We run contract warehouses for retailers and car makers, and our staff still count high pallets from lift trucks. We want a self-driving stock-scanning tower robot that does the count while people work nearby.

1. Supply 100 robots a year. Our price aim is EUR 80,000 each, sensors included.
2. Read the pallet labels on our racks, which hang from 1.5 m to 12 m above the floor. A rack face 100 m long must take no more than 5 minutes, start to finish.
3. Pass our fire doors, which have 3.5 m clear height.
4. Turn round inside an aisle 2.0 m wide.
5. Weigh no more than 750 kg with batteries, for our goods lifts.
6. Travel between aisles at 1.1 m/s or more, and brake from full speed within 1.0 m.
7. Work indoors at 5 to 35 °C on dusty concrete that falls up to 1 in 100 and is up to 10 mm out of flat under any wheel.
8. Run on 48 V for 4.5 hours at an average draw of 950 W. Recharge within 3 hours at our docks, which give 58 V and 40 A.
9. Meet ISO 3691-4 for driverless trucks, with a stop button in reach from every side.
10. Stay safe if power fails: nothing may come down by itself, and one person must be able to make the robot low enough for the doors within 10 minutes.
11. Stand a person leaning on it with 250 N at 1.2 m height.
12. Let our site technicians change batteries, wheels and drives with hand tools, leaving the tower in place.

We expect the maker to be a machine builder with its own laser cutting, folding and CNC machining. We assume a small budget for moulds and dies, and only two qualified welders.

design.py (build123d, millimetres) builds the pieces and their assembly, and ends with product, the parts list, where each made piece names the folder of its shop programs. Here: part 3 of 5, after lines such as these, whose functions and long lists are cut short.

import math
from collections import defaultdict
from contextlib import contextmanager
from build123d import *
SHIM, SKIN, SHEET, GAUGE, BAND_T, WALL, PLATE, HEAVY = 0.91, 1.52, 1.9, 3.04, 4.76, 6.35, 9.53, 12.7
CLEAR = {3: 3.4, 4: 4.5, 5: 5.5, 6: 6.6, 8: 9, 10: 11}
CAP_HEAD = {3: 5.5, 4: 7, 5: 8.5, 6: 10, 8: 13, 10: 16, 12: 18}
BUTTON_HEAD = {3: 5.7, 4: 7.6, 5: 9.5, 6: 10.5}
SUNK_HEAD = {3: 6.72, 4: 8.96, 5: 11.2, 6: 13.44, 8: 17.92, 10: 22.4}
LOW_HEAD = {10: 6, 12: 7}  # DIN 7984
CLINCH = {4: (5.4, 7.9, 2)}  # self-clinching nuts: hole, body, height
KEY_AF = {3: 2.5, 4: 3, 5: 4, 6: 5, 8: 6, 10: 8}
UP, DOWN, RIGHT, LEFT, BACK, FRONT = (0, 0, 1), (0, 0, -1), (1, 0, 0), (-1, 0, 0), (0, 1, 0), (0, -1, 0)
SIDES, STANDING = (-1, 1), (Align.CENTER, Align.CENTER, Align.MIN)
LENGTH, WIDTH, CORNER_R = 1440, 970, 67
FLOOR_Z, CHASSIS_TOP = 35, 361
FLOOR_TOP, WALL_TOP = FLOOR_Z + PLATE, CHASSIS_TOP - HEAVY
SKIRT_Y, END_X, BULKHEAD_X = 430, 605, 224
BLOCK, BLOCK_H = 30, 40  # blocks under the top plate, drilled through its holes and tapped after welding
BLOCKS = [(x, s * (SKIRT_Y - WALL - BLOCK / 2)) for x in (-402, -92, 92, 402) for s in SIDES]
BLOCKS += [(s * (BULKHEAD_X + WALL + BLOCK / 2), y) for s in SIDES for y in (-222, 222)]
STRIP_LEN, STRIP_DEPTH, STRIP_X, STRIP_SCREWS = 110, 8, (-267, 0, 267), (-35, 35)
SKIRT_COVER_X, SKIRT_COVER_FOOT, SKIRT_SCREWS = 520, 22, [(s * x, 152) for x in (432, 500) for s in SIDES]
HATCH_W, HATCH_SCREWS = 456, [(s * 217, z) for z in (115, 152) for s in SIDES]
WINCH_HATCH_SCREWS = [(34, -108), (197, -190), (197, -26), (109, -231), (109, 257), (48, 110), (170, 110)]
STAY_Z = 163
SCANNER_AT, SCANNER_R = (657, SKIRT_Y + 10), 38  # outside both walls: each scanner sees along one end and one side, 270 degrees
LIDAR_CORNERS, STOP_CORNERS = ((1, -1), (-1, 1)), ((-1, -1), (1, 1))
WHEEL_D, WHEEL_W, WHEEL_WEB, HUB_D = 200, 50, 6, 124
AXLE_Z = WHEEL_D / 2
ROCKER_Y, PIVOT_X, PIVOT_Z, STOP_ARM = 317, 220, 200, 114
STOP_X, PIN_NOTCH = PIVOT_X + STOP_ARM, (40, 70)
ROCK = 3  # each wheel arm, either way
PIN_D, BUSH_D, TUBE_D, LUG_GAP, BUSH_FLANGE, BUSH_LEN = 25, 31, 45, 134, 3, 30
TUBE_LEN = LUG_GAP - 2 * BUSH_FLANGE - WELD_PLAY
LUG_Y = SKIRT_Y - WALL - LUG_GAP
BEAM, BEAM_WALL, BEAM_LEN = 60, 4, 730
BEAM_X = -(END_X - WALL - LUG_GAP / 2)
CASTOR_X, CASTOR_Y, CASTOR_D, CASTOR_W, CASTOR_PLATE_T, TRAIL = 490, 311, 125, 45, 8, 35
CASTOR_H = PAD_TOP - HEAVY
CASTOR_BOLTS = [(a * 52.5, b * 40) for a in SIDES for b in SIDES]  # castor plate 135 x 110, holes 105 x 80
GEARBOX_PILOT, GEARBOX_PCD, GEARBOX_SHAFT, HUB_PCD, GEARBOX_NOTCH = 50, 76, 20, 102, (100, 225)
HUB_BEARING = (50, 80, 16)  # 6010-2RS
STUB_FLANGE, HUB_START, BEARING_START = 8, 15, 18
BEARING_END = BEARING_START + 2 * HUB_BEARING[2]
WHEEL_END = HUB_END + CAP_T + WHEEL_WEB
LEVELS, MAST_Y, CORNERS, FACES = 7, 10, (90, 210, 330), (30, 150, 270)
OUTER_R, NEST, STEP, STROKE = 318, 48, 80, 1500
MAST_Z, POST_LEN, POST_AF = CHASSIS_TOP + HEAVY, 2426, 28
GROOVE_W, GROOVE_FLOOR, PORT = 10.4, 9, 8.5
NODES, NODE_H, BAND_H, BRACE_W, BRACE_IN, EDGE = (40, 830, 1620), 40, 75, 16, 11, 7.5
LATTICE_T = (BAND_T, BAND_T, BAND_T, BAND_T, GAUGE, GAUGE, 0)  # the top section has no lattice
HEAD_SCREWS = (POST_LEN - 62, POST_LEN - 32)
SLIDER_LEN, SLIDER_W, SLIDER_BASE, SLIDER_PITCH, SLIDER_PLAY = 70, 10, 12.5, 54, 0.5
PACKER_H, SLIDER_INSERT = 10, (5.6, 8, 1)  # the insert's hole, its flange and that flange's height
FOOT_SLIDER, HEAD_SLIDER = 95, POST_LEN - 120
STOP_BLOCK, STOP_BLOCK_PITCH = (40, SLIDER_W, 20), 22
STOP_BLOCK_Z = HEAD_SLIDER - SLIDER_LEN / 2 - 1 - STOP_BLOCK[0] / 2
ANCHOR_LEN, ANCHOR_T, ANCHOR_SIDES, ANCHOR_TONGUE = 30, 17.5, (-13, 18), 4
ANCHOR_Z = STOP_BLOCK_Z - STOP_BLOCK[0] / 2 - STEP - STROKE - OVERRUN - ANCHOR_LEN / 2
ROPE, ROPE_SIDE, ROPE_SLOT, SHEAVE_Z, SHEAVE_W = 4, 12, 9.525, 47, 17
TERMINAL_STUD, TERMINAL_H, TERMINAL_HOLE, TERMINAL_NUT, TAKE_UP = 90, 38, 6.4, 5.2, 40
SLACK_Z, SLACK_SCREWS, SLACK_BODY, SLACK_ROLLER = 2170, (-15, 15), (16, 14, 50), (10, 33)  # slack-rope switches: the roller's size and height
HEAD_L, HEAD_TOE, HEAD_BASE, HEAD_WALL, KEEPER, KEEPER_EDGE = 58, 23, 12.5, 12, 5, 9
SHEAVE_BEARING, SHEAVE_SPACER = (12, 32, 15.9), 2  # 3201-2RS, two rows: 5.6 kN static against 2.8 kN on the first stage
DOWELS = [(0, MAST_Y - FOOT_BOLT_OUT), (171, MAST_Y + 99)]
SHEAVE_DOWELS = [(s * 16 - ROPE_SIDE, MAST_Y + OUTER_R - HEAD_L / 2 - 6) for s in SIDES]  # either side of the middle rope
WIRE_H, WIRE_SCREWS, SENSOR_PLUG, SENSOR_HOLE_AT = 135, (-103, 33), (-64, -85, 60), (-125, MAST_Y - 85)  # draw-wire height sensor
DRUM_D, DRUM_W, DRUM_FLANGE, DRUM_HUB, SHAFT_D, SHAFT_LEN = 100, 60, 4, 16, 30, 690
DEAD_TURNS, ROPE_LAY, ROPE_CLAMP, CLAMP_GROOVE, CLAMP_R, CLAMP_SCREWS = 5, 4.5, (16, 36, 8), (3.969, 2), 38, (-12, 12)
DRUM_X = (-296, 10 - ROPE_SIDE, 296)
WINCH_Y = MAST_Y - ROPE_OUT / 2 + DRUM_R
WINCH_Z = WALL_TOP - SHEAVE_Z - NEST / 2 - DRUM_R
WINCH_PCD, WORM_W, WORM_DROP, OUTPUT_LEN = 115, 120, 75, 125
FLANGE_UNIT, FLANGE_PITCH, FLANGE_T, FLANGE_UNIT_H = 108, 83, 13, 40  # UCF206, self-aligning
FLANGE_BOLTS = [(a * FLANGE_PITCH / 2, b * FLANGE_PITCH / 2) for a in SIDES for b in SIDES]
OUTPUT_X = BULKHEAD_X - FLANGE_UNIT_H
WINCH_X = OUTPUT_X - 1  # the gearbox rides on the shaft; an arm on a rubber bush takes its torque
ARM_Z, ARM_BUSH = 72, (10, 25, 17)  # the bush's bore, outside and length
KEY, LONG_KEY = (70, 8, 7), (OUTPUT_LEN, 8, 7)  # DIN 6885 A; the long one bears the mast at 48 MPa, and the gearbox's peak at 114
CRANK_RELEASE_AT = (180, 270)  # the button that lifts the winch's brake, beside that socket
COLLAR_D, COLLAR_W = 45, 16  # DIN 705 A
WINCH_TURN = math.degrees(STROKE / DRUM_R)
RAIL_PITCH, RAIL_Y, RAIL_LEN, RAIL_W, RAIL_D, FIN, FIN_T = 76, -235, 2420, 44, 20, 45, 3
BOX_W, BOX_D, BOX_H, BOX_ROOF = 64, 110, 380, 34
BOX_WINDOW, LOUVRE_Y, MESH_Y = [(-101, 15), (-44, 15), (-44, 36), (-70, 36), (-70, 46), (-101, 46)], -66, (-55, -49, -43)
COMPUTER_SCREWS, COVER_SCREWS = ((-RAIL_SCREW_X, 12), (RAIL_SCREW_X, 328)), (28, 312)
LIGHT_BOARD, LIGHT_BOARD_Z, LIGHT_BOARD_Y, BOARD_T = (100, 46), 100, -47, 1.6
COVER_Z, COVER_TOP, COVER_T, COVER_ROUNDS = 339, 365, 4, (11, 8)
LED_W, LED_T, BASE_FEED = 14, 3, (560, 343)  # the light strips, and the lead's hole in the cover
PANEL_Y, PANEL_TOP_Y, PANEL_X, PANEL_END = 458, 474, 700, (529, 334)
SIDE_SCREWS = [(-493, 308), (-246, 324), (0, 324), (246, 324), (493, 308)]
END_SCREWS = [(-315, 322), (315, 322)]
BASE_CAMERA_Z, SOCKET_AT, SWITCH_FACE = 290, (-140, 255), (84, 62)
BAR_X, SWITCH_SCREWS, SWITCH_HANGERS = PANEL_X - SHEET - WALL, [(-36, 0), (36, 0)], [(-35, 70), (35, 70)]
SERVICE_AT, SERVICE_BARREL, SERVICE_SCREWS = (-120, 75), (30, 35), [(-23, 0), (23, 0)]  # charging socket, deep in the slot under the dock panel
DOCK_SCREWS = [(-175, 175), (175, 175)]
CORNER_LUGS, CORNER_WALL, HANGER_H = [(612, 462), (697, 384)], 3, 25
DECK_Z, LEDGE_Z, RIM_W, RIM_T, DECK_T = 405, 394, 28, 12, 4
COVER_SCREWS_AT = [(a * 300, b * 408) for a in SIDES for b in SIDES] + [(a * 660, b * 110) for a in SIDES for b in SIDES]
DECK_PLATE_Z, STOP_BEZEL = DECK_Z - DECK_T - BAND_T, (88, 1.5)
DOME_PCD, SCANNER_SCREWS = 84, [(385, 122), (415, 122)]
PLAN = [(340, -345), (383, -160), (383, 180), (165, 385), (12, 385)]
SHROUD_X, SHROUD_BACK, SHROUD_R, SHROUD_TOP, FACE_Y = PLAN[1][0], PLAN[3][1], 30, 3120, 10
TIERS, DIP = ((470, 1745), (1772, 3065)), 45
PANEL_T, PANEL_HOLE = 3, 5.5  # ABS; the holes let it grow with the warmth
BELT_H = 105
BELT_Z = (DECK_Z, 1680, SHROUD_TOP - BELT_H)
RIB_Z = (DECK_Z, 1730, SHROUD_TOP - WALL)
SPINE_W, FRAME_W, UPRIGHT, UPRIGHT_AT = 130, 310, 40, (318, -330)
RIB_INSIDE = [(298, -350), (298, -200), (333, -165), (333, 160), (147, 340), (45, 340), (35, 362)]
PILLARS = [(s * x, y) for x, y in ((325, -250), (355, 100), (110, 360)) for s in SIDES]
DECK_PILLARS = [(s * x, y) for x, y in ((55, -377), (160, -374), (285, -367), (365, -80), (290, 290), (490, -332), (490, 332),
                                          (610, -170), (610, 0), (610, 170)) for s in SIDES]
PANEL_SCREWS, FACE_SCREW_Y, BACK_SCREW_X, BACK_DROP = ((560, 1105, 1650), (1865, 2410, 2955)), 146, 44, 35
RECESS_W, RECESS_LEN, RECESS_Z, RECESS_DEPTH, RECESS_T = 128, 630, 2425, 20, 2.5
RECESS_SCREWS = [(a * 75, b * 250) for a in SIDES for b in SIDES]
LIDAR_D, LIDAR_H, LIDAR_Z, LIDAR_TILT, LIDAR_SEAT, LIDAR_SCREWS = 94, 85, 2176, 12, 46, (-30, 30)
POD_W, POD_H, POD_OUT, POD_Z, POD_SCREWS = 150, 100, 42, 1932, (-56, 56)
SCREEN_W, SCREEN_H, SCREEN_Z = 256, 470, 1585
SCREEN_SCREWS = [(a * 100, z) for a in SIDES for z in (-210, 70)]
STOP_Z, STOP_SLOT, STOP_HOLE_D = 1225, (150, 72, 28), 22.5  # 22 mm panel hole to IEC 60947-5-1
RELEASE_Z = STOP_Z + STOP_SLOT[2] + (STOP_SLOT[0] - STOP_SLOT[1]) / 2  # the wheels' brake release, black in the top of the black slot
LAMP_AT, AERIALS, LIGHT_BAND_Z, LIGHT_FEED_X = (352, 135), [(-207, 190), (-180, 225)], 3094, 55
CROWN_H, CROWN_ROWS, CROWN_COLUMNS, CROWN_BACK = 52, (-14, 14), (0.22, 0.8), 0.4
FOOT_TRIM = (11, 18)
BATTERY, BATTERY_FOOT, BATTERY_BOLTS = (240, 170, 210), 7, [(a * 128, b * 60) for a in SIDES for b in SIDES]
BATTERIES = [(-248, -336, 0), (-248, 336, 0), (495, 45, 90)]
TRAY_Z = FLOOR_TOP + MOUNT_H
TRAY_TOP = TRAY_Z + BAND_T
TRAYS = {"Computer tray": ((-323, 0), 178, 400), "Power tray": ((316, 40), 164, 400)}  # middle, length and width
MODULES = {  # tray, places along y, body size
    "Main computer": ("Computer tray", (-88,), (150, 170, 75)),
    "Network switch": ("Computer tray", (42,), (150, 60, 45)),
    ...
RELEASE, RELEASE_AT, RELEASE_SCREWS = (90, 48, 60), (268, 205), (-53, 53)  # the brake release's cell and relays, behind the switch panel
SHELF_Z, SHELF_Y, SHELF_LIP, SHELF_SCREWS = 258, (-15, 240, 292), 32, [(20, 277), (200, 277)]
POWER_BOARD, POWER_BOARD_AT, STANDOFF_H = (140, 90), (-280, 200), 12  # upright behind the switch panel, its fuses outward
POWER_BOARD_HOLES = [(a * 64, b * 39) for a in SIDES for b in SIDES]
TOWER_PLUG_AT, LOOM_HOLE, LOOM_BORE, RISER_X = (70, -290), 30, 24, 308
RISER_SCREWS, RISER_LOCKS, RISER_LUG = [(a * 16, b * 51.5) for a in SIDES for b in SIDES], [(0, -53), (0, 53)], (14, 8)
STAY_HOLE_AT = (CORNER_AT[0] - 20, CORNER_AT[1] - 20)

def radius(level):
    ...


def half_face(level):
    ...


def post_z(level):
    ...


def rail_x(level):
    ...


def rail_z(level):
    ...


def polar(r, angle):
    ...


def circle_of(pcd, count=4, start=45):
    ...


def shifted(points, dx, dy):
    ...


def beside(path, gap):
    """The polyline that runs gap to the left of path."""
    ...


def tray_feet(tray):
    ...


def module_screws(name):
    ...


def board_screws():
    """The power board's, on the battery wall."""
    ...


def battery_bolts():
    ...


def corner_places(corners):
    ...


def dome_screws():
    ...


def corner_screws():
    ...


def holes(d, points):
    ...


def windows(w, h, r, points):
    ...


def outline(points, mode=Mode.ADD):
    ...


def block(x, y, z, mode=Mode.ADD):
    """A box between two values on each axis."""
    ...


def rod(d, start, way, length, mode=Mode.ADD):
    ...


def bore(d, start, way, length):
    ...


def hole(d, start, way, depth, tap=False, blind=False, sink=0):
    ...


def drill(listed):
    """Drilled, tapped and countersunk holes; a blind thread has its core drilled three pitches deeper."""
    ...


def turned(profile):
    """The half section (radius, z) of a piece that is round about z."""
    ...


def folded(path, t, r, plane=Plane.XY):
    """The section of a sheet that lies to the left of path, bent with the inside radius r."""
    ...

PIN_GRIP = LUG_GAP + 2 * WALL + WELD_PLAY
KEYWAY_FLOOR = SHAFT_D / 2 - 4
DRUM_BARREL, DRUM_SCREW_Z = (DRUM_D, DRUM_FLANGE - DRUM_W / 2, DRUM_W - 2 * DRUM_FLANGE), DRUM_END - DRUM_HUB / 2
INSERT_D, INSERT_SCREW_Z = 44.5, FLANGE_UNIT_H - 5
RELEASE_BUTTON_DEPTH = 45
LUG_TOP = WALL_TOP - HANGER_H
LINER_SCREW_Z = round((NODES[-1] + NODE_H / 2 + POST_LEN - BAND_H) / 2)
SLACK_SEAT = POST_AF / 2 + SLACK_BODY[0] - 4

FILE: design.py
def foot_box(open_front):
    x, back, eave = BOX_W / 2, -RAIL_D - 18, BOX_H - BOX_ROOF
    lip = x - 2 * SKIN - 1.5
    with BuildPart() as p:
        extrude(folded([(-x, back), (-x, -BOX_D), (x, -BOX_D), (x, back)], SKIN, SKIN), amount=BOX_H)
        with BuildSketch(Plane.YZ) as s:
            outline(BOX_WINDOW)
            fillet(s.vertices(), 4)
            outline([(-BOX_D - 1, eave - 6), (-BOX_D + 6, eave - 6), (-BOX_D + 6, eave), (back, BOX_H - 2), (back, BOX_H), (-BOX_D - 1, BOX_H)])
            with Locations(*[Location((LOUVRE_Y, z), 50) for z in range(58, 300, 15)]):
                SlotOverall(14, 6)
            with Locations(*[(y, z + 5 * (k % 2)) for k, y in enumerate(MESH_Y) for z in range(48, 300, 10)]):
                Circle(2.25)
        extrude(amount=x, both=True, mode=Mode.SUBTRACT)
        extrude(folded([(back, BOX_H), (-BOX_D, eave), (-BOX_D, eave - 6)], SKIN, SKIN, Plane.YZ), amount=lip, both=True)
        with BuildSketch(Plane.XZ.offset(BOX_D)):
            if open_front:
                with Locations((0, 170)), GridLocations(22, 44, 2, 6):
                    RectangleRounded(19, 41, 4)
            with Locations(*[(0, z) for z in COVER_SCREWS]):
                Circle(CLEAR[4] / 2)
        extrude(amount=-SKIN, mode=Mode.SUBTRACT)
    return p.part


def make_foot_box():
    return foot_box(True)


def make_fixed_foot_box():
    return foot_box(False)


# ================================================================ shroud
def between(a, b, part):
    return a[0] + (b[0] - a[0]) * part, a[1] + (b[1] - a[1]) * part


def plan_from(y, x, inset):
    """The right half of the shroud in plan, from y at the front to x at the back."""
    path = beside(PLAN, inset)
    return [between(path[0], path[1], (y - path[0][1]) / (path[1][1] - path[0][1])), *path[1:-1], (x, path[-1][1])]


def shroud_panel(tier, side):
    low, high = TIERS[tier]
    start, end = between(PLAN[2], PLAN[3], 0.35), between(PLAN[2], PLAN[3], 0.88)
    slant = Plane(origin=(*start, 0), x_dir=(end[0] - start[0], end[1] - start[1], 0), z_dir=(end[1] - start[1], start[0] - end[0], 0))
    run = math.dist(start, end)
    with BuildPart() as p:
        extrude(folded(beside(PLAN, SHEET - PANEL_T), PANEL_T, SHROUD_R - SHEET, Plane.XY.offset(low - DIP)), amount=high - low + DIP)
        with BuildSketch(slant):  # top and bottom edges dip towards the back
            outline([(0, high), (run, high - DIP), (WIDTH, high - DIP), (WIDTH, high)])
            outline([(0, low), (run, low - DIP), (-WIDTH, low - DIP), (-WIDTH, low)])
        extrude(amount=WIDTH, both=True, mode=Mode.SUBTRACT)
        for axis, r in ((Axis.Y, 15), (Axis.X, 8)):  # the corners at the front and at the back seam
            fillet(p.edges().filter_by(lambda e: abs(e.length - PANEL_T) < 0.01).group_by(axis)[0], r)
        with BuildSketch(Plane.YZ.offset(SHROUD_X - SHEET)):
            with Locations(*[(FACE_Y + s * FACE_SCREW_Y, z) for s in SIDES for z in PANEL_SCREWS[tier]]):
                Circle(PANEL_HOLE / 2)
            if tier:
                with Locations((FACE_Y, RECESS_Z)):
                    SlotOverall(RECESS_LEN, RECESS_W, rotation=90)
                with Locations((FACE_Y, POD_Z)):
                    RectangleRounded(POD_W + 2, POD_H + 2, 21)
            else:
                with Locations((FACE_Y, STOP_Z + STOP_SLOT[2])):
                    SlotOverall(*STOP_SLOT[:2], rotation=90)
            if side > 0:
                with Locations((FACE_Y, SCREEN_Z)):
                    RectangleRounded(SCREEN_W + 2, SCREEN_H + 2, 26)
        extrude(amount=PANEL_T, mode=Mode.SUBTRACT)
        for z in PANEL_SCREWS[tier]:
            bore(PANEL_HOLE, (BACK_SCREW_X, SHROUD_BACK - SHEET, z - BACK_DROP), BACK, PANEL_T)
        if side < 0:
            mirror(about=Plane.YZ, mode=Mode.REPLACE)
    return p.part


def make_lower_left_panel():
    return shroud_panel(0, -1)


def make_lower_right_panel():
    return shroud_panel(0, 1)


def make_upper_left_panel():
    return shroud_panel(1, -1)


def make_upper_right_panel():
    return shroud_panel(1, 1)


def crown_screws():
    """On the right half's four faces, from the light band's height: place and outward direction, face by face."""
    return [([(*between(a, b, part), z) for part in columns for z in CROWN_ROWS], Vector(b[1] - a[1], a[0] - b[0]).normalized())
            for a, b, columns in zip(PLAN, PLAN[1:], [CROWN_COLUMNS] * 3 + [(CROWN_BACK,)])]


def shroud_belt(top_side=0):
    with BuildPart() as p:
        extrude(folded(plan_from(-328, SPINE_W / 2, SHEET), GAUGE, SHROUD_R - SHEET - GAUGE), amount=BELT_H / 2, both=True)
        if top_side:
            rise = top_side * (BELT_H - CROWN_H) / 2
            drill([hole(3, (x, y, z + rise), -out, SHEET + GAUGE) for seats, out in crown_screws() for x, y, z in seats])
    return p.part


def make_shroud_belt():
    return shroud_belt()


def make_left_top_belt():
    return shroud_belt(-1)


def make_right_top_belt():
    return shroud_belt(1)


def make_top_rim():
    with BuildPart() as p:
        extrude(folded(PLAN, SHEET, SHROUD_R - SHEET), amount=CROWN_H / 2, both=True)
        drill([hole(CLEAR[3], seat, -out, SHEET) for seats, out in crown_screws() for seat in seats])
        bore(8, (LIGHT_FEED_X, SHROUD_BACK, 0), FRONT, SHEET)
    return p.part


def make_light_band():
    with BuildPart() as p:
        extrude(folded(plan_from(-340, LIGHT_FEED_X - 8, -LED_T), LED_T, SHROUD_R), amount=LED_W / 2, both=True)
    return p.part


def make_foot_trim():
    """A wedge that flares the shroud's black foot out onto the deck."""
    half = plan_from(-328, 0, SHEET)[:-1]
    path = [*half, *[(-x, y) for x, y in half[::-1]]][::-1]
    with BuildPart() as p:
        loft([folded(path, t, SHROUD_R - SHEET, Plane.XY.offset(z)) for t, z in ((FOOT_TRIM[0], 0), (1, FOOT_TRIM[1]))], ruled=True)
    return p.part


def make_shroud_rib(level):
    """Holds the belts to the shroud's shape; open towards the rails."""
    inner = beside(PLAN, SHEET + GAUGE)
    x, y = UPRIGHT_AT[0] + UPRIGHT / 2, UPRIGHT_AT[1] + UPRIGHT / 2
    half = [RIB_INSIDE[0], (x, y - UPRIGHT), *plan_from(-331, 0, SHEET + GAUGE)[:-1]]
    ring = [*half, *[(-a, b) for a, b in half[::-1]], *[(-a, b) for a, b in RIB_INSIDE[1:]], *RIB_INSIDE[:0:-1]]
    with BuildPart() as p:
        with BuildSketch() as s:
            outline(ring)
            fillet([s.vertices().sort_by_distance((side * a, b, 0))[0] for a, b in inner[1:-1] for side in SIDES], SHROUD_R - SHEET - GAUGE)
            if level == 0:
                holes(CLEAR[8], PILLARS)
            if level == 1:
                with Locations(*[(side * UPRIGHT_AT[0], UPRIGHT_AT[1] - 5) for side in SIDES]):
                    Rectangle(UPRIGHT + 20, UPRIGHT + 10, mode=Mode.SUBTRACT)
            if level == 2:
                outline([(-290, 215), (-205, 165), (-160, 225), (-185, 315)])
                holes(CLEAR[6], [(side * LAMP_AT[0], LAMP_AT[1]) for side in SIDES])
                holes(6, AERIALS)
        extrude(amount=WALL)
    return p.part


UPRIGHT_LEN, UPRIGHT_WALL = RIB_Z[2] - RIB_Z[0] - WALL, 3


def make_upright():
    with BuildPart() as p:
        with BuildSketch():
            RectangleRounded(UPRIGHT, UPRIGHT, 3)
            Rectangle(UPRIGHT - 2 * UPRIGHT_WALL, UPRIGHT - 2 * UPRIGHT_WALL, mode=Mode.SUBTRACT)
        extrude(amount=UPRIGHT_LEN)
        drill(upright_holes())
    return p.part


def upright_holes():
    return [hole(6.5, (0, UPRIGHT / 2, 60), FRONT, UPRIGHT_WALL)]  # vent


def make_cheek():
    with BuildPart() as p:
        with BuildSketch():
            outline([(-335, RIB_Z[0] + WALL), (-200, RIB_Z[0] + WALL), (-200, RIB_Z[2]), (-335, RIB_Z[2])])
        extrude(amount=SHEET)
    return p.part


def make_spine():
    with BuildPart() as p:
        with BuildSketch():
            outline([(-SPINE_W / 2, DECK_Z), (SPINE_W / 2, DECK_Z), (SPINE_W / 2, SHROUD_TOP), (-SPINE_W / 2, SHROUD_TOP)])
            holes(CLINCH[4][0], [(s * BACK_SCREW_X, z - BACK_DROP) for s in SIDES for tier in PANEL_SCREWS for z in tier])
            holes(8, [(s * LIGHT_FEED_X, LIGHT_BAND_Z) for s in SIDES])
        extrude(amount=GAUGE)
    return p.part


def end_frame(tier):
    """The dark plate behind an end face, between two belts."""
    low, high = BELT_Z[tier] + BELT_H, BELT_Z[tier + 1]
    with BuildPart() as p:
        with BuildSketch():
            outline([(-FRAME_W / 2, low), (FRAME_W / 2, low), (FRAME_W / 2, high), (-FRAME_W / 2, high)])
            holes(CLINCH[4][0], [(s * FACE_SCREW_Y, z) for s in SIDES for z in PANEL_SCREWS[tier]])
            if tier:
                with Locations((0, RECESS_Z)):
                    SlotOverall(RECESS_LEN, RECESS_W, rotation=90, mode=Mode.SUBTRACT)
                holes(3, shifted(RECESS_SCREWS, 0, RECESS_Z))
                holes(CLEAR[4], [(x, POD_Z) for x in POD_SCREWS])
                holes(40, [(0, POD_Z)])
                windows(220, 190, 25, [(0, 2875)])
            else:
                holes(STOP_HOLE_D, [(0, STOP_Z), (0, RELEASE_Z)])
                holes(CLEAR[4], shifted(SCREEN_SCREWS, 0, SCREEN_Z))
                windows(220, 570, 25, [(0, 845)])
                windows(150, 240, 25, [(0, SCREEN_Z - 70)])
        extrude(amount=GAUGE)
    return p.part


def make_lower_end_frame():
    return end_frame(0)


def make_upper_end_frame():
    return end_frame(1)


RECESS_FLANGE = (RECESS_W + 44, RECESS_LEN + 30)
SEAT_SCREWS = [(0, LIDAR_Z - RECESS_Z + s * 26) for s in SIDES]


def recess_form(grow):
    """The tool under the recess, or grown by the wall its outer shape."""
    with BuildPart() as p:
        for z, less in ((0, 0), (RECESS_DEPTH + grow, 2)):
            with BuildSketch(Plane.XY.offset(z)):
                SlotOverall(RECESS_LEN + 2 * (grow - less), RECESS_W + 2 * (grow - less), rotation=90)
        loft(ruled=True)
        fillet(p.edges().group_by(Axis.Z)[-1], 3 + grow)
    return p.part


def recess_holes():
    floor = [(CLEAR[4], at) for at in SEAT_SCREWS] + [(16, (0, LIDAR_Z - RECESS_Z))]
    return [hole(CLEAR[3], (x, y, RECESS_T), DOWN, RECESS_T) for x, y in RECESS_SCREWS] + [hole(d, (x, y, RECESS_DEPTH + RECESS_T), DOWN, RECESS_T)
                                                                                           for d, (x, y) in floor]


def make_recess():
    with BuildPart() as p:
        with BuildSketch():
            Rectangle(*RECESS_FLANGE)
        extrude(amount=RECESS_T)
        add(recess_form(RECESS_T))
        add(recess_form(0), mode=Mode.SUBTRACT)
        drill(recess_holes())
    return p.part


def make_seat_backing():
    """Spreads the pull of a lidar seat's screws over the recess's floor"""
    with BuildPart() as p:
        with BuildSketch():
            Circle(SEAT_D / 2)
            holes(LOOM_HOLE, [(0, 0)])
            holes(CLEAR[4], shifted(SEAT_SCREWS, 0, RECESS_Z - LIDAR_Z))
        extrude(amount=GAUGE)
    return p.part


SEAT_FACE = Plane(origin=(0, 0, LIDAR_SEAT), x_dir=RIGHT, z_dir=(0, *polar(1, 90 - LIDAR_TILT)))


SEAT_D, SEAT_FLOOR = LIDAR_D + 4, 6


def seat_holes():
    """The lead's way and the pilots of two tapping screws"""
    return [hole(22, (0, 0, 0), UP, LIDAR_SEAT + 5)] + [hole(3.4, (0, y, 0), UP, 16, blind=True) for _, y in shifted(SEAT_SCREWS, 0, RECESS_Z - LIDAR_Z)]


def make_lidar_seat():
    with BuildPart() as p:
        rod(SEAT_D, (0, 0, 0), UP, LIDAR_SEAT + 20)
        split(bisect_by=SEAT_FACE, keep=Keep.BOTTOM)
        drill(seat_holes())
        for x in LIDAR_SCREWS:
            for d, depth in ((CLEAR[5], 0), (11, SEAT_FLOOR)):
                bore(d, SEAT_FACE.from_local_coords((x, 0, -depth)), -SEAT_FACE.z_dir, 2 * LIDAR_SEAT)
    return p.part


POD_RIDGE, POD_CORNER, POD_POCKET, DEPTH_CAMERA_SCREWS = 6, 20, (90.4, 25.4, 18), (-22.5, 22.5)
POD_ROOF = [(-POD_H / 2, 0), (POD_H / 2, 0), (POD_H / 2, 8), (POD_RIDGE, POD_OUT), (-POD_H / 2, 6)]
POD_SLOPE = math.degrees(math.atan2(POD_OUT - 6, POD_H / 2 + POD_RIDGE))
POD_FACE = Plane(origin=(0, *between(POD_ROOF[4], POD_ROOF[3], 0.6)), x_dir=RIGHT, z_dir=(0, *polar(1, 90 + POD_SLOPE)))


def pod_holes():
    """The lead's way and the pilots of two tapping screws"""
    return [hole(12, (0, 0, 0), UP, 16, blind=True)] + [hole(3.4, (x, 0, 0), UP, 16, blind=True) for x in POD_SCREWS]


def make_depth_pod():
    with BuildPart() as p:
        with BuildSketch():
            RectangleRounded(POD_W, POD_H, POD_CORNER)
        extrude(amount=POD_OUT)
        with BuildSketch(Plane.YZ):
            outline(POD_ROOF)
        extrude(amount=POD_W, both=True, mode=Mode.INTERSECT)
        with BuildSketch(POD_FACE):
            SlotOverall(*POD_POCKET[:2])
        extrude(amount=-POD_POCKET[2], mode=Mode.SUBTRACT)
        drill(pod_holes())
        for x in DEPTH_CAMERA_SCREWS:
            for d, depth in ((CLEAR[3], POD_POCKET[2]), (7, POD_POCKET[2] + 3)):
                bore(d, POD_FACE.from_local_coords((x, 0, -depth)), -POD_FACE.z_dir, 30)
    return p.part


def depth_camera_threads():
    return [hole(3, (x, 0, -18), UP, 6, tap=True) for x in DEPTH_CAMERA_SCREWS]


def make_depth_camera():
    with BuildPart() as p:
        with BuildSketch():
            SlotOverall(90, 25)
        extrude(amount=-18)
        for x in (-28, 0, 28):
            bore(10, (x, 0, 0), DOWN, 1)
        drill(depth_camera_threads())
    return p.part


def screen_threads():
    return [hole(4, (x, y, 0), UP, 7, tap=True) for x, y in SCREEN_SCREWS]


def make_screen():
    with BuildPart() as p:
        with BuildSketch():
            RectangleRounded(SCREEN_W, SCREEN_H, 25)
        extrude(amount=11)
        chamfer(p.edges().group_by(Axis.Z)[-1], 2)
        block((-100, 100), (-200, 200), (10, 11), Mode.SUBTRACT)
        drill(screen_threads())
    return p.part


LAMP_AXIS, LAMP_CENTRE = Vector(polar(1, -20)[0], 0, polar(1, -20)[1]), Vector(-14, 0, 56)


def make_spot_lamp():
    with BuildPart() as p:
        block((-22, 12), (-20, 20), (0, 12))
        block((-22, -6), (-10, 10), (12, 40))
        rod(58, LAMP_CENTRE - LAMP_AXIS * 28, LAMP_AXIS, 54)
        with Locations(Plane(origin=LAMP_CENTRE, x_dir=BACK, z_dir=LAMP_AXIS)), Locations(*[(x, 16, -16) for x in range(-21, 22, 7)]):
            Box(4, 30, 24, mode=Mode.SUBTRACT)  # cooling fins
        bore(6, (0, 0, 0), UP, 11)
    return p.part


def make_spot_lens():
    with BuildPart() as p:
        rod(48, LAMP_CENTRE + LAMP_AXIS * 26, LAMP_AXIS, 4)
    return p.part

def make_aerial():
    with BuildPart() as p:
        revolve(turned([(0, -8), (3, -8), (3, 0), (14, 0), (14, 90), (9, 100), (7, 225), (0, 228)]), Axis.Z)
    return p.part


# ================================================================ standard parts
def make_screw(kind, size, length):
    r, tip = size / 2, 0.1 * size
    shank = [(0, -length), (r - tip, -length), (r, tip - length)]
    if kind in ("cap", "low"):
        top = size if kind == "cap" else LOW_HEAD[size]
        head = [(r, 0), (CAP_HEAD[size] / 2, 0), (CAP_HEAD[size] / 2, top - tip), (CAP_HEAD[size] / 2 - tip, top)]
    elif kind == "button":
        d, top = BUTTON_HEAD[size], 0.55 * size
        head = [(r, 0), (d / 2, 0), (d / 2, 0.15 * top), (0.42 * d, 0.6 * top), (0.24 * d, top)]
    elif kind == "sunk":
        head, top = [(r, r - SUNK_HEAD[size] / 2), (SUNK_HEAD[size] / 2, 0)], 0
    elif kind == "tapping":
        shank, top = [(0, -length), (0.4, -length), (r, 0.8 * size - length)], 3.4
        head = [(r, 0), (4, 0), (4, 2), (2.6, top)]
    else:
        head, top = [(r, 0)], 0
    with BuildPart() as p:
        revolve(turned([*shank, *head, (0, top)]), Axis.Z)
        with BuildSketch(Plane.XY.offset(top)):
            RegularPolygon(0.3 * size if kind != "cap" else KEY_AF[size] / 2, 6, major_radius=False)
        extrude(amount=-0.4 * size, mode=Mode.SUBTRACT)
    return p.part


def make_ring(inside, outside, width):
    with BuildPart() as p:
        with BuildSketch():
            Circle(outside / 2)
            holes(inside, [(0, 0)])
        extrude(amount=width)
    return p.part


def make_inner_ring(bearing):
    d, outside, width = bearing
    return make_ring(d, d + 0.32 * (outside - d), width)


def make_outer_ring(bearing):
    """With the seals, which lie 0.5 behind its faces."""
    d, outside, width = bearing
    inside, seal, r = (d + 0.32 * (outside - d) + 0.1) / 2, (d + 0.72 * (outside - d)) / 2, outside / 2
    with BuildPart() as p:
        revolve(turned([(inside, 0.5), (seal, 0.5), (seal, 0), (r, 0), (r, width), (seal, width), (seal, width - 0.5), (inside, width - 0.5)]), Axis.Z)
    return p.part


def make_nut(size, flats, height, collar=0):
    with BuildPart() as p:
        with BuildSketch():
            RegularPolygon(flats / 2, 6, major_radius=False)
        extrude(amount=height)
        if collar:
            rod(flats - 0.3, (0, 0, height), UP, collar)
        bore(size, (0, 0, 0), UP, height + collar)
    return p.part


def make_flange_nut():
    """Its teeth keep it from turning while the screw is drawn tight."""
    with BuildPart() as p:
        with BuildSketch():
            RegularPolygon(7.5, 6, major_radius=False)
        extrude(amount=10)
        rod(21.8, (0, 0, 0), UP, 1.5)
        bore(10, (0, 0, 0), UP, 10)
    return p.part


def make_clinch_nut(size):
    shank, body, height = CLINCH[size]
    with BuildPart() as p:
        rod(body, (0, 0, 0), UP, height)
        rod(shank, (0, 0, 0), DOWN, 0.9)
        bore(size, (0, 0, -1), UP, height + 1)
    return p.part


def make_clinch_stud():
    with BuildPart() as p:
        rod(3, (0, 0, 0), UP, 10)
        chamfer(p.edges().group_by(Axis.Z)[-1], 0.35)
    return p.part


def make_circlip(groove_d, outside, t):
    with BuildPart() as p:
        with BuildSketch():
            Circle(outside / 2)
            holes(groove_d, [(0, 0)])
            outline([(0, -2), (outside, -2), (outside, 2), (0, 2)], Mode.SUBTRACT)
        extrude(amount=t)
    return p.part


def make_dowel():
    with BuildPart() as p:
        revolve(turned([(0, 0), (5, 0), (6, 1), (6, 19), (5, 20), (0, 20)]), Axis.Z)
    return p.part


# ================================================================ where each copy stands, and in which order it goes in
PLACES, BODIES, JOINS, STEPS, SCREWS = defaultdict(list), defaultdict(list, frame=[]), [], [[]], {}
JOINTS, STOPS, COUPLES, DRIVES, WHEELS = [], [], [], [], []
SCREW_NORM = {"cap": "ISO4762 M", "button": "ISO7380 M", "sunk": "ISO10642 M", "set": "ISO4026 M", "low": "DIN 7984 M", "tapping": "TAPPING "}


def at(origin=(0, 0, 0), z=UP, x=None):
    return Plane(origin=origin, x_dir=x or (RIGHT if abs(Vector(z).X) < 0.5 else None), z_dir=z).location


def point(frame, local):
    return [round(v, 3) for v in Plane(frame).from_local_coords(Vector(local))]


def heading(frame, local):
    return [round(b - a, 6) + 0.0 for a, b in zip(Plane(frame).from_local_coords(Vector()), Plane(frame).from_local_coords(Vector(local)))]


def copy(piece, place, body):
    PLACES[piece].append(place)
    name = f"{piece}-{len(PLACES[piece])}"
    if body != "frame":
        BODIES[body].append(name)
    return name


def step(names, way, travel):
    STEPS[-1].append({"put": list(names), "path": way} if travel is None else {"put": list(names), "from": list(way), "travel": travel})
    return names


def put(piece, places, way=UP, travel=60, body="frame"):
    return step([copy(piece, place, body) for place in (places if isinstance(places, list) else [places])], way, travel)


def unit(parts, way=UP, travel=60):
    """The parts of one bought unit: (piece, place, body)."""
    return step([copy(*part) for part in parts], way, travel)


def screws(kind, size, length, frame, seats, way=UP, body="frame", path=None):
    """Screws whose heads bear at seats and point along way, both given in frame. Those in metal go in with medium thread locker."""
    piece = f"{kind.capitalize()} screw {'M' * (kind != 'tapping')}{size}x{length}"
    norm = f"{SCREW_NORM[kind]}{size}x{length}"
    SCREWS[piece] = bought(f"low-head screw {norm} 10.9", "zinc steel", round((16 + length) * size ** 2 / 200),
                           threads=thread(True, size, min(0, 2 * size + 6 - length), -length)) if kind == "low" else {"bought": norm}
    return put(piece, [frame * at(seat, way) for seat in seats], path or heading(frame, way), None if path else length + 3, body)


def on_level(points, z):
    return [(x, y, z) for x, y in points]


def join(how, first, others):
    JOINS.extend([first, other, how] for other in others)


def clinch(size, sheet, frame, seats, way=DOWN):
    join("press", sheet, put(f"Clinch nut M{size}", [frame * at(seat, way) for seat in seats], heading(frame, way), 5))


@contextmanager
def group(name, way=UP, travel=60):
    STEPS.append([])
    yield
    steps = STEPS.pop()
    STEPS[-1].append({"group": name, "steps": steps})
    step(["@" + name], way, travel)


def hinge(name, on, origin, axis, **more):
    JOINTS.append(dict(name=name, type="hinge", on=on, moves=name, at=list(origin), axis=list(axis), **more))


def end_at(side, x):
    """On an end of the robot: x across, y up, z outward."""
    return at((side * x, 0, 0), (side, 0, 0), (0, side, 0))


def side_at(side, y):
    return at((0, side * y, 0), (0, side, 0), (-side, 0, 0))


def lengthwise(y, x=0):
    """A plate that stands along the base, from y towards the front."""
    return at((x, y, 0), FRONT, RIGHT)


def crosswise(x):
    return at((x, 0, 0), RIGHT, BACK)


def corner_at(level, angle, z=0):
    """On a post: x away from the mast's axis, z up."""
    x, y = polar(radius(level), angle)
    return Pos(x, MAST_Y + y, post_z(level) + z) * Rot(0, 0, angle)


def head_at(level, angle):
    """Head blocks face the other way on every second section, so that the ropes pass each other."""
    return corner_at(level, angle, POST_LEN) * Rot(0, 0, 180 * (level % 2))


def terminal_at(level, angle):
    """On a head block; the eye stands edgewise to the bands that rise past it."""
    side = 2 * (level % 2) - 1
    return head_at(level, angle) * Pos(side * NEST / 2, -ROPE_SIDE, HEAD_BASE) * Rot(0, 0, side * 60)


def anchor_at(level, angle):
    """An anchor stands upside down on every second section, so that its hole lies under the rope."""
    return corner_at(level, angle, ANCHOR_Z) * Pos(POST_AF / 2, 0) * Rot(180 * (1 - level % 2), 0, 0)


def anchor_terminal_at(level, angle):
    return corner_at(level, angle, ANCHOR_Z + ANCHOR_LEN / 2) * Pos(NEST / 2, (2 * (level % 2) - 1) * ROPE_SIDE)


def face_at(level, angle):
    """On a face of a section: x along it, y up, z outward."""
    x, y = polar(radius(level) / 2 + POST_AF / 2, angle)
    return at((x, MAST_Y + y, post_z(level)), (*polar(1, angle), 0), (*polar(1, angle + 90), 0))


def rail_at(level):
    return Pos(rail_x(level), RAIL_Y, rail_z(level))


def section(level):
    return f"section {level}" if level else "frame"


HOME = Location()
SIDE_NAME = {-1: "front", 1: "back"}
UNDER_HEAD = Pos(0, MAST_Y + OUTER_R, WALL_TOP) * Rot(180, 0, 0) * Rot(0, 0, 90)


def build_chassis():
    with group("chassis"):
        floor, = put("Floor plate", HOME)
        walls = put("Front bulkhead", crosswise(BULKHEAD_X)) + put("Rear bulkhead", crosswise(-BULKHEAD_X - WALL))
        lugs = put("Pivot lug", [*[lengthwise(y, PIVOT_X) for y in (WALL - LUG_Y, LUG_Y)], crosswise(LUG_GAP + WALL - END_X)], travel=320)
        lugs += put("Torque lug", Pos(0, WINCH_Y) * crosswise(WINCH_X + (ARM_BUSH[2] + HEAVY) / 2))
        ends = put("Dock wall", crosswise(-END_X)) + put("Battery wall", crosswise(END_X - WALL))
        skirts = put("Skirt", [lengthwise(WALL - SKIRT_Y), lengthwise(SKIRT_Y)], travel=320)
        blocks = put("Tapped block", [Pos(x, y, WALL_TOP - BLOCK_H) for x, y in BLOCKS])
        for s, end in zip(SIDES, ends):
            join("weld", end, put("Corner stay", [Pos(0, 0, STAY_Z) * Rot(0, 0, 90 - 90 * s) * Rot(flip, 0, 0) for flip in (0, 180)], (s, 0, 0), 20))
    join("weld", floor, walls + lugs + ends + skirts)  # MAG fillet welds
    join("weld", walls[0], lugs[:2] + blocks[10:])
    join("weld", walls[1], blocks[8:10])
    for k, skirt in enumerate(skirts):
        join("weld", skirt, ends + blocks[k:8:2])
    for s in SIDES:
        edge = side_at(s, WIDTH / 2 - STRIP_DEPTH) * Pos(0, FLOOR_Z + PLATE / 2)
        put("Rubbing strip", [edge * Pos(x, 0) for x in STRIP_X], (0, s, 0))
        screws("sunk", 4, 16, edge, [(x + dx, 0, STRIP_DEPTH) for x in STRIP_X for dx in STRIP_SCREWS])
        put("Stay grommet", Pos(s * STAY_HOLE_AT[0], s * STAY_HOLE_AT[1], STAY_Z - BAND_T / 2), travel=10)
        put("Safety scanner", Pos(s * SCANNER_AT[0], s * SCANNER_AT[1]) * Rot(0, 0, 90 - 90 * s), (s, 0, 0), 100)
        screws("cap", 5, 14, end_at(s, END_X - WALL), on_level(SCANNER_SCREWS, 0), DOWN)
    return skirts, ends


def pivot_bushes(frame, body, tube):
    for s in SIDES:
        join("press", tube, put("Pivot bush", frame * at((0, 0, s * TUBE_LEN / 2), (0, 0, -s)), heading(frame, (0, 0, s)), 40, body))


def pivot_pins(frames):
    """The pivot pin and the stop pin, each with its circlip."""
    pins = put("Pivot pin", frames, heading(frames[0], DOWN), 165)
    for pin, clip in zip(pins, put("Pin circlip", [f * Pos(0, 0, PIN_GRIP) for f in frames], heading(frames[0], UP), 8)):
        join("snap", clip, [pin])
    return pins


def castor(name, arm, x, y):
    top, axle = Pos(x, y, CASTOR_H), Pos(x - TRAIL, y, CASTOR_D / 2)
    wheel = unit([("Castor plate", top, arm), ("Castor fork", top, f"{name} swivel"), ("Castor wheel", axle, f"{name} wheel")], DOWN)[2]
    screws("cap", 10, 20, top, on_level(CASTOR_BOLTS, -CASTOR_PLATE_T), DOWN, arm)
    hinge(f"{name} swivel", arm, (x, y, CASTOR_H), UP)
    hinge(f"{name} wheel", f"{name} swivel", (x - TRAIL, y, CASTOR_D / 2), BACK)
    WHEELS.append([f"{name} wheel", wheel])


def build_rocker(s):
    arm, wheel, out = f"{SIDE_NAME[s]} rocker", f"{SIDE_NAME[s]} drive", (0, s, 0)
    pivot = at((PIVOT_X, s * (LUG_Y + LUG_GAP / 2), PIVOT_Z), out)
    motor = at((0, s * ROCKER_Y, AXLE_Z), out, (-s, 0, 0))
    axle = motor * Pos(0, 0, HEAVY)
    hinge(arm, "frame", point(pivot, (0, 0, 0)), BACK, range=[-ROCK, ROCK], holds_by="load")  # the floor sets it
    hinge(wheel, arm, point(axle, (0, 0, WHEEL_END - WHEEL_W / 2)), BACK)
    with group(arm, UP, 330):
        plate, = put("Rocker plate", lengthwise(s * ROCKER_Y + HEAVY * (s > 0)), body=arm)
        tube, = put("Pivot tube", pivot, out, 140, arm)
        join("weld", plate, [tube] + put("Castor pad", Pos(CASTOR_X, s * CASTOR_Y, CASTOR_H), DOWN, body=arm))
        pivot_bushes(pivot, arm, tube)
        castor(f"{SIDE_NAME[s]} right castor", arm, CASTOR_X, s * CASTOR_Y)
        drive = unit([("Wheel gearmotor", motor, arm), ("Wheel drive shaft", motor, wheel)], (0, -s, 0), 50)
        stub, = put("Stub axle", axle, out, 50, arm)
        screws("cap", 6, 30, axle, on_level(circle_of(GEARBOX_PCD), STUB_FLANGE), body=arm)
        with group(f"{wheel} hub", out, 60):
            hub, = put("Wheel hub", axle, body=wheel)
            for k in range(2):
                seat = axle * Pos(0, 0, BEARING_START + k * HUB_BEARING[2])
                inner, outer = unit([("Hub bearing inner ring", seat, arm), ("Hub bearing outer ring", seat, wheel)], out)
                join("press", hub, [outer])
                join("press", stub, [inner])
        join("snap", put("Hub circlip", axle * Pos(0, 0, BEARING_END), out, 20, arm)[0], [stub])
        put("Hub ring", axle * Pos(0, 0, BEARING_END), out, 20, wheel)
        put("Drive flange", axle, out, 80, wheel)
    pins = pivot_pins([at((x, s * SKIRT_Y, PIVOT_Z), (0, -s, 0)) for x in (PIVOT_X, STOP_X)])
    STOPS.extend({"joint": arm, "at": end, "between": [plate, pins[1]]} for end in (-ROCK, ROCK))
    tyre, = put("Drive wheel", axle, [[0, s * (WHEEL_W - WHEEL_WEB + 1), 0], [0, 0, -WHEEL_D]], None, wheel)  # up through the well, then onto the hub
    screws("cap", 8, 25, axle, on_level(circle_of(HUB_PCD), WHEEL_END), body=wheel)
    # 400 W servo, 1.27 Nm and 3.8 Nm peak at 3000 rpm, through 25:1 at 94%
    DRIVES.append({"joint": wheel, "by": drive, "rated": 30, "peak": 89, "speed": 720, "brake": True})
    WHEELS.append([wheel, tyre])


def build_beam():
    arm, pivot = "cross beam", at((BEAM_X, 0, PIVOT_Z), RIGHT)
    hinge(arm, "frame", (BEAM_X, 0, PIVOT_Z), RIGHT, range=[-ROCK, ROCK], holds_by="load")  # the floor sets it
    with group(arm, UP, 360):
        beam, = put("Cross beam", Pos(BEAM_X, 0, PIVOT_Z), body=arm)
        tube, = put("Pivot tube", pivot, RIGHT, 140, arm)
        join("weld", beam, [tube] + put("Castor pad", [Pos(-CASTOR_X, s * CASTOR_Y, CASTOR_H) for s in SIDES], DOWN, body=arm))
        pivot_bushes(pivot, arm, tube)
        for s in SIDES:
            join("press", beam, put("Beam plug", at((BEAM_X, s * BEAM_LEN / 2, PIVOT_Z), (0, s, 0)), (0, s, 0), 25, arm))
            castor(f"{SIDE_NAME[s]} left castor", arm, -CASTOR_X, s * CASTOR_Y)
    pins = pivot_pins([at((-END_X, dy, PIVOT_Z), RIGHT) for dy in (0, STOP_ARM)])
    STOPS.extend({"joint": arm, "at": end, "between": [beam, pins[1]]} for end in (-ROCK, ROCK))


def build_electrics():
    """Each tray slides in and out through the opening of a battery: the computer tray at the back, the power tray at the end."""
    for name, ((x, y), _, _) in TRAYS.items():
        way = [[0, WIDTH, 0]] if x < 0 else [[0, -y, 0], [LENGTH / 2, 0, 0]]
        from_above = [[0, 0, 150], [math.copysign(40, x), 0, 0], [0, 0, 170]]  # past the tapped blocks
        put("Rubber mount", [Pos(*foot, FLOOR_TOP) for foot in tray_feet(name)], from_above, None)
        with group(name.lower(), [[0, 0, 2], *way], None):
            put(name, Pos(x, y, TRAY_Z))
            for module, (tray_name, places, _) in MODULES.items():
                if tray_name == name:
                    put(module, [Pos(x, place, TRAY_TOP) for place in places])
                    screws("button", 4, 8, HOME, on_level(module_screws(module), TRAY_TOP + 3))
        screws("button", 6, 12, HOME, on_level(tray_feet(name), TRAY_TOP), path=from_above)


def build_batteries():
    for (x, y, turn), way in zip(BATTERIES, (FRONT, BACK, RIGHT)):
        put("Battery", Pos(x, y, FLOOR_TOP) * Rot(0, 0, turn), way, 320)
    screws("cap", 8, 16, HOME, on_level(battery_bolts(), FLOOR_TOP + BATTERY_FOOT))


def drum_at(k):
    return at((DRUM_X[k], WINCH_Y, WINCH_Z), RIGHT if k == 2 else LEFT, UP)


def build_winch():
    """With the mast stowed, the shaft draws out through the end opening; drums then leave sideways, and the gearmotor through the floor."""
    axis = Pos(0, WINCH_Y, WINCH_Z)

    def drum(k, travel):
        frame, out = drum_at(k), heading(drum_at(k), UP)
        put("Key", axis * Pos(DRUM_X[k] + out[0] * DRUM_HUB / 2, 0, KEYWAY_FLOOR), travel=10, body="winch")
        with group(f"drum {k + 1}", out, travel):
            put("Drum", frame, body="winch")
            clamp = frame * at((CLAMP_R, 0, -DRUM_W / 2), DOWN)
            put("Rope clamp", clamp, heading(clamp, UP), 15, "winch")
            screws("cap", 6, 70, frame, [(CLAMP_R, y, DRUM_W / 2) for y in CLAMP_SCREWS], body="winch")
        screws("set", 6, 8, frame, [(KEYWAY_FLOOR + KEY[2] + 8, 0, DRUM_SCREW_Z)], RIGHT, "winch")
        screws("set", 6, 12, frame, [(0, SHAFT_D / 2 + 12, DRUM_SCREW_Z)], BACK, "winch")

    face, flanges = crosswise(WINCH_X) * Pos(WINCH_Y, WINCH_Z), [at((s * BULKHEAD_X, WINCH_Y, WINCH_Z), (-s, 0, 0), UP) for s in SIDES]
    eye = face * Pos(0, ARM_Z - WINCH_Z)
    with group("winch", UP, 320):
        put("Winch shaft", axis, body="winch")
        put("Long key", axis * Pos(OUTPUT_X - OUTPUT_LEN / 2, 0, KEYWAY_FLOOR), travel=10, body="winch")
        drive = unit([("Winch gearmotor", axis * Pos(WINCH_X, 0), "frame"), ("Winch output", axis * Pos(WINCH_X, 0), "winch")], RIGHT, 290)
        with group("torque arm", RIGHT, 170):
            arm, = put("Torque arm", face)
            join("press", arm, put("Arm bush", eye, RIGHT, 20))
        screws("sunk", 8, 25, face, on_level(circle_of(WINCH_PCD), HEAVY))
        collar = at((OUTPUT_X - OUTPUT_LEN - COLLAR_W, WINCH_Y, WINCH_Z), RIGHT, UP)  # holds the gearbox against the bearing
        put("Shaft collar", collar, LEFT, 420, "winch")
        screws("set", 8, 8, collar, [(0, SHAFT_D / 2 + 8, COLLAR_W / 2)], BACK, "winch")
        drum(1, 390)
        for flange in flanges:
            unit([("Bearing flange", flange, "frame"), ("Bearing insert", flange, "winch")], heading(flange, DOWN), 170)
    for k, flange in enumerate(flanges):
        for x, y in FLANGE_BOLTS:
            put("Flange nut", flange * Pos(x, y, FLANGE_T), [heading(flange, (0, y, 0)), [0, 0, 220]], None)
            screws("cap", 10, 30, flange, [(x, y, -WALL)], DOWN)
        screws("set", 6, 8, flange, [(0, SHAFT_D / 2 + 8, INSERT_SCREW_Z)], BACK, "winch", [heading(flange, (0, 70, 0)), [0, 0, 180]])
        drum(2 * k, 84)
    screws("cap", 10, 30, eye, [(0, 0, (HEAVY - ARM_BUSH[2]) / 2)], DOWN, path=[[-40, 0, 0], [0, 0, -80]])
    put("Winch hatch", Pos(0, 0, FLOOR_Z - GAUGE), DOWN, 10)
    screws("sunk", 4, 12, HOME, on_level(WINCH_HATCH_SCREWS, FLOOR_Z - GAUGE), DOWN)
    put("Loom shelf", HOME, travel=100)
    for s in SIDES:
        screws("button", 5, 8, HOME, [(s * (BULKHEAD_X - GAUGE), y, z) for y, z in SHELF_SCREWS], (-s, 0, 0))
    hinge("winch", "frame", (0, WINCH_Y, WINCH_Z), RIGHT, range=[0, WINCH_TURN])
    # 750 W servo, 2.4 Nm and 7.2 Nm peak at 3000 rpm, through 4:1 and a single-start 80:1 worm at 44% in all; the peak is the gearbox's limit.
    # The mast asks 217 Nm, about 257 with friction, and the drive trips at the rated torque. The worm is self-locking, so the mast cannot
    # run away with the brake lifted: it has to be wound down, with 0.7 Nm at the worm. The motor's spring brake holds it as well
    DRIVES.append({"joint": "winch", "by": drive, "rated": 330, "peak": 600, "speed": 56, "brake": True})


def rope_end(frame, grip, let_out, body):
    """A terminal with a nut above and below what it stands on."""
    put("Terminal nut", frame, travel=15, body=body)
    put("Rope terminal", frame * Pos(0, 0, TERMINAL_NUT + let_out), travel=TERMINAL_STUD - let_out + 2, body=body)
    put("Terminal nut", frame * Pos(0, 0, -grip - TERMINAL_NUT), DOWN, TERMINAL_STUD - let_out - grip, body)


def head(name, frame, body, lift, turn, terminal=None):
    """A head block with its sheave, which the rope turns as the joint lift runs."""
    side = heading(frame, FRONT)
    if terminal:
        with group(f"block of {name}", UP, 160):
            block_name, = put("Head block", frame, body=body)
            rope_end(terminal, HEAD_BASE, 0, body)
    else:
        block_name, = put("Head block", frame, heading(frame, UP), 90, body)
    screws("low", 10, 25 if frame is UNDER_HEAD else 35, frame, [(0, 0, HEAD_BASE)], body=body, path=[heading(frame, (0, 0, STEP + 30))])
    centre = frame * at((0, ROPE_SIDE, SHEAVE_Z), FRONT)
    seat = centre * Pos(0, 0, -SHEAVE_BEARING[2] / 2)
    put("Sheave spacer", seat * Pos(0, 0, -SHEAVE_SPACER), side, 20, body)
    with group(name, [heading(frame, (0, -3, 0)), heading(frame, (70 * turn, 0, 0))], None):
        sheave, = put("Sheave", centre, body=name)
        join("press", sheave, unit([("Sheave bearing inner ring", seat, body), ("Sheave bearing outer ring", seat, name)], side, 15)[1:])
    screws("low", 12, 30, centre, [(0, 0, SHEAVE_BEARING[2] / 2)], body=body)
    hinge(name, body, point(centre, (0, 0, 0)), side)
    COUPLES.append({"follows": name, "drive": lift, "ratio": turn * math.degrees(2 / NEST), "cable": True})
    return block_name


def build_top_plate():
    with group("top plate", UP, 260):
        plate, = put("Top plate", Pos(0, 0, WALL_TOP))
        bars = put("Side bar", [side_at(s, PANEL_TOP_Y - SHEET - WALL) for s in SIDES], DOWN)
        bars += put("End bar", [end_at(s, BAR_X) for s in SIDES], DOWN)
        join("weld", plate, bars + put("Pillar", [Pos(x, y, CHASSIS_TOP) for x, y in PILLARS + DECK_PILLARS]))
        put("Dowel", [Pos(x, y, WALL_TOP + 0.5) for x, y in DOWELS], travel=15)
        join("press", plate, [f"Dowel-{k + 1}" for k in range(len(DOWELS))])
        for s in SIDES:
            put("Shroud socket", Pos(s * RISER_X, FACE_Y, CHASSIS_TOP), travel=20)
            screws("cap", 4, 16, Pos(s * RISER_X, FACE_Y, CHASSIS_TOP), on_level(RISER_SCREWS, 5))
        join("press", plate, put("Plate grommet", [Pos(x, y, WALL_TOP) for x, y in (*corner_places(LIDAR_CORNERS), TOWER_PLUG_AT, SENSOR_HOLE_AT)], DOWN, 20))
        # the middle rope pulls the deflecting sheave's block against these, so it cannot turn on its screw
        join("press", plate, put("Dowel", [at((x, y, CHASSIS_TOP - 0.5), DOWN) for x, y in SHEAVE_DOWELS], DOWN, 15))
        head("deflecting sheave", UNDER_HEAD, "frame", "lift 1", -1)
        for s in SIDES:
            bar = end_at(s, BAR_X) * Pos(0, BASE_CAMERA_Z)
            put("Base camera", bar, (-s, 0, 0), 20)
            screws("sunk", 3, 10, bar, [(k * 17, 0, WALL) for k in SIDES])
        put("Cover hanger", [at((x, y, WALL_TOP), DOWN) for x, y in corner_screws()], DOWN, 12)
        for piece in ("Corner cover A", "Corner cover B"):
            put(piece, [HOME, Rot(0, 0, 180)], DOWN, 30)
        screws("button", 5, 10, HOME, on_level(corner_screws(), LUG_TOP - CORNER_WALL), DOWN)
    screws("sunk", 10, 30, HOME, on_level(BLOCKS, CHASSIS_TOP))


def stop_button(frame, wall):
    out = heading(frame, UP)
    put("Stop collar", frame, out, 10)
    put("Stop button", frame * Pos(0, 0, 6), out, 55)
    put("Stop button nut", frame * Pos(0, 0, -wall), heading(frame, DOWN), 45)


def release_button(frame, wall, way_out=()):
    put("Release button", frame, heading(frame, UP), 50)
    put("Stop button nut", frame * Pos(0, 0, -wall), [heading(frame, (0, 0, -RELEASE_BUTTON_DEPTH)), *way_out], None)


BOARD_FRAME = end_at(1, END_X) * Pos(*POWER_BOARD_AT, STANDOFF_H) * Rot(0, 0, 90)
SERVICE_FRAME = end_at(-1, END_X) * Pos(-SERVICE_AT[0], SERVICE_AT[1])
RELEASE_FRAME, SWITCH_FRAME = end_at(1, END_X) * Pos(*RELEASE_AT), end_at(1, BAR_X) * Pos(*SOCKET_AT)
CRANK_RELEASE_FRAME = side_at(-1, SKIRT_Y) * Pos(*CRANK_RELEASE_AT)


def build_base_covers():
    dock = end_at(-1, END_X)
    put("Dock contacts", dock, LEFT)
    screws("cap", 6, 12, dock, on_level(DOCK_SCREWS, 6))
    put("Service socket", SERVICE_FRAME, LEFT, 160)
    screws("cap", 4, 10, SERVICE_FRAME, on_level(SERVICE_SCREWS, 4))
    put("Brake release", RELEASE_FRAME, RIGHT, 130)
    screws("button", 5, 8, RELEASE_FRAME, [(x, 0, SHEET) for x in RELEASE_SCREWS], path=[[130, 0, 0]])
    release_button(CRANK_RELEASE_FRAME, WALL, [[-80, 0, -30], [0, -150, 0]])
    put("Board spacer", [end_at(1, END_X) * Pos(*place) for place in board_screws()], RIGHT, 10)
    put("Power board", BOARD_FRAME, RIGHT, 120)
    screws("button", 3, 6, BOARD_FRAME, on_level(POWER_BOARD_HOLES, BOARD_T))
    with group("isolator", [[0, 0, -70], [90, 0, 0]], None):
        put("Switch bracket", SWITCH_FRAME * Pos(0, 0, -BAND_T))
        put("Main switch", SWITCH_FRAME, RIGHT)
        screws("button", 3, 8, SWITCH_FRAME, on_level(SWITCH_SCREWS, 3))
    screws("sunk", 5, 12, SWITCH_FRAME, on_level(SWITCH_HANGERS, WALL))
    put("End hatch", end_at(1, END_X), RIGHT, 130)
    screws("button", 5, 8, end_at(1, END_X), on_level(HATCH_SCREWS, SHEET))
    for s in SIDES:
        put("Skirt cover", Rot(0, 0, 90 + 90 * s), (0, s, 0))
        screws("button", 5, 8, side_at(s, SKIRT_Y), on_level(SKIRT_SCREWS, SHEET))
        put("Side panel", Rot(0, 0, 90 + 90 * s), (0, s, 0))
        screws("button", 5, 8, side_at(s, PANEL_TOP_Y), on_level(SIDE_SCREWS, 0))
    put("Dock panel", end_at(-1, PANEL_X), LEFT, 120)
    put("Switch panel", end_at(1, PANEL_X), RIGHT, 120)
    for s in SIDES:
        screws("button", 5, 8, end_at(s, PANEL_X), on_level(END_SCREWS, 0))
    with group("top cover", UP, 90):
        cover, = put("Top cover", HOME)
        join("glue", cover, put("Base light band", HOME, travel=40))  # self-adhesive
        for x, y in corner_places(STOP_CORNERS):
            put("Stop bezel", Pos(x, y, COVER_TOP), travel=10)
            stop_button(Pos(x, y, COVER_TOP + STOP_BEZEL[1]), COVER_T + STOP_BEZEL[1])
    screws("button", 5, 12, HOME, on_level(COVER_SCREWS_AT, COVER_TOP))
    put("Dome lidar", [Pos(x, y, COVER_TOP) * Rot(0, 0, 180 * (y > 0)) for x, y in corner_places(LIDAR_CORNERS)])
    screws("cap", 5, 20, HOME, on_level(dome_screws(), COVER_TOP + 8))
    put("Height sensor", Pos(0, MAST_Y, CHASSIS_TOP))
    screws("cap", 5, 12, HOME, [(x, MAST_Y, CHASSIS_TOP + 5) for x in WIRE_SCREWS])
    put("Tower plug", Pos(*TOWER_PLUG_AT, CHASSIS_TOP))
    screws("cap", 5, 12, Pos(*TOWER_PLUG_AT, CHASSIS_TOP), [(s * 45, 0, 5) for s in SIDES])


def in_groove(level, angle, side, z):
    return corner_at(level, angle) * at((side * GROOVE_FLOOR, 0, z), (side, 0, 0), UP)


def slider(frame, body):
    put("Slider shim", frame, heading(frame, UP), 10, body)
    put("Slider packer", frame * Pos(0, 0, SHIM), heading(frame, UP), 15, body)
    seat, ends = frame * Pos(0, 0, SHIM + PACKER_H), [(s * SLIDER_PITCH / 2, 0) for s in SIDES]
    pad, = put("Slider", seat, heading(frame, UP), 15, body)
    join("press", pad, put("Slider insert", [seat * Pos(*end) for end in ends], heading(frame, UP), 14, body))
    screws("sunk", 4, 40, frame, on_level(ends, -2 * GROOVE_FLOOR), DOWN, body)


def build_section(level):
    """Gives the stop block and the rope anchor of one corner: they are the upper stop."""
    body, half, top, under = section(level), half_face(level), level == LEVELS - 1, LATTICE_T[level]
    stop = anchor = None
    put("Post", [corner_at(level, a) for a in CORNERS], body=body)
    for a in CORNERS:
        if not top:
            slider(in_groove(level, a, -1, HEAD_SLIDER), body)
            seat = in_groove(level, a, -1, STOP_BLOCK_Z)
            stop, = put("Stop block", seat, heading(seat, UP), 15, body)
            screws("cap", 5, 35, seat, [(s * STOP_BLOCK_PITCH / 2, 0, STOP_BLOCK[2]) for s in SIDES], body=body)
        if level:
            slider(in_groove(level, a, 1, FOOT_SLIDER), body)
            seat = anchor_at(level, a)
            anchor, = put("Rope anchor", seat, heading(seat, RIGHT), 15, body)
            screws("sunk", 10, 40, seat, [(ANCHOR_T, 0, 0)], RIGHT, body)
            rope_end(anchor_terminal_at(level, a), ANCHOR_LEN, TAKE_UP, body)
        else:
            seat = corner_at(level, a, SLACK_Z)
            put("Slack switch", seat, heading(seat, RIGHT), 15)
            screws("cap", 4, 25, seat, [(SLACK_SEAT, 0, z) for z in SLACK_SCREWS], RIGHT)
    node_screw, head_screw = {BAND_T: (16, 20), GAUGE: (12, 16), 0: (12, 12)}[under]
    for f in FACES:
        face, out, lined = face_at(level, f), (*polar(1, f), 0), level == 0 and f == FACES[2]
        if top:
            put("Tie plate", [face * Pos(0, z) for z in NODES], out, 10, body)
        else:
            put(f"Lattice {level}", face, out, 10, body)
        if lined:
            put("Liner", face * Pos(0, 0, under), out, 10)
            screws("button", 3, 5, face, [(0, LINER_SCREW_Z, under + SHEET)])
        screws("button", 5, node_screw, face, [(s * half, z, (under or GAUGE) + SHEET * lined) for s in SIDES for z in NODES], body=body)
        put(f"Head band {level}", face * Pos(0, 0, under), out, 10, body)
        screws("button", 5, head_screw, face, [(s * half, z, under + BAND_T) for s in SIDES for z in HEAD_SCREWS], body=body)
    return stop, anchor


TOP_SWITCH_AT = face_at(0, FACES[1]) * Pos(half_face(1), 0)
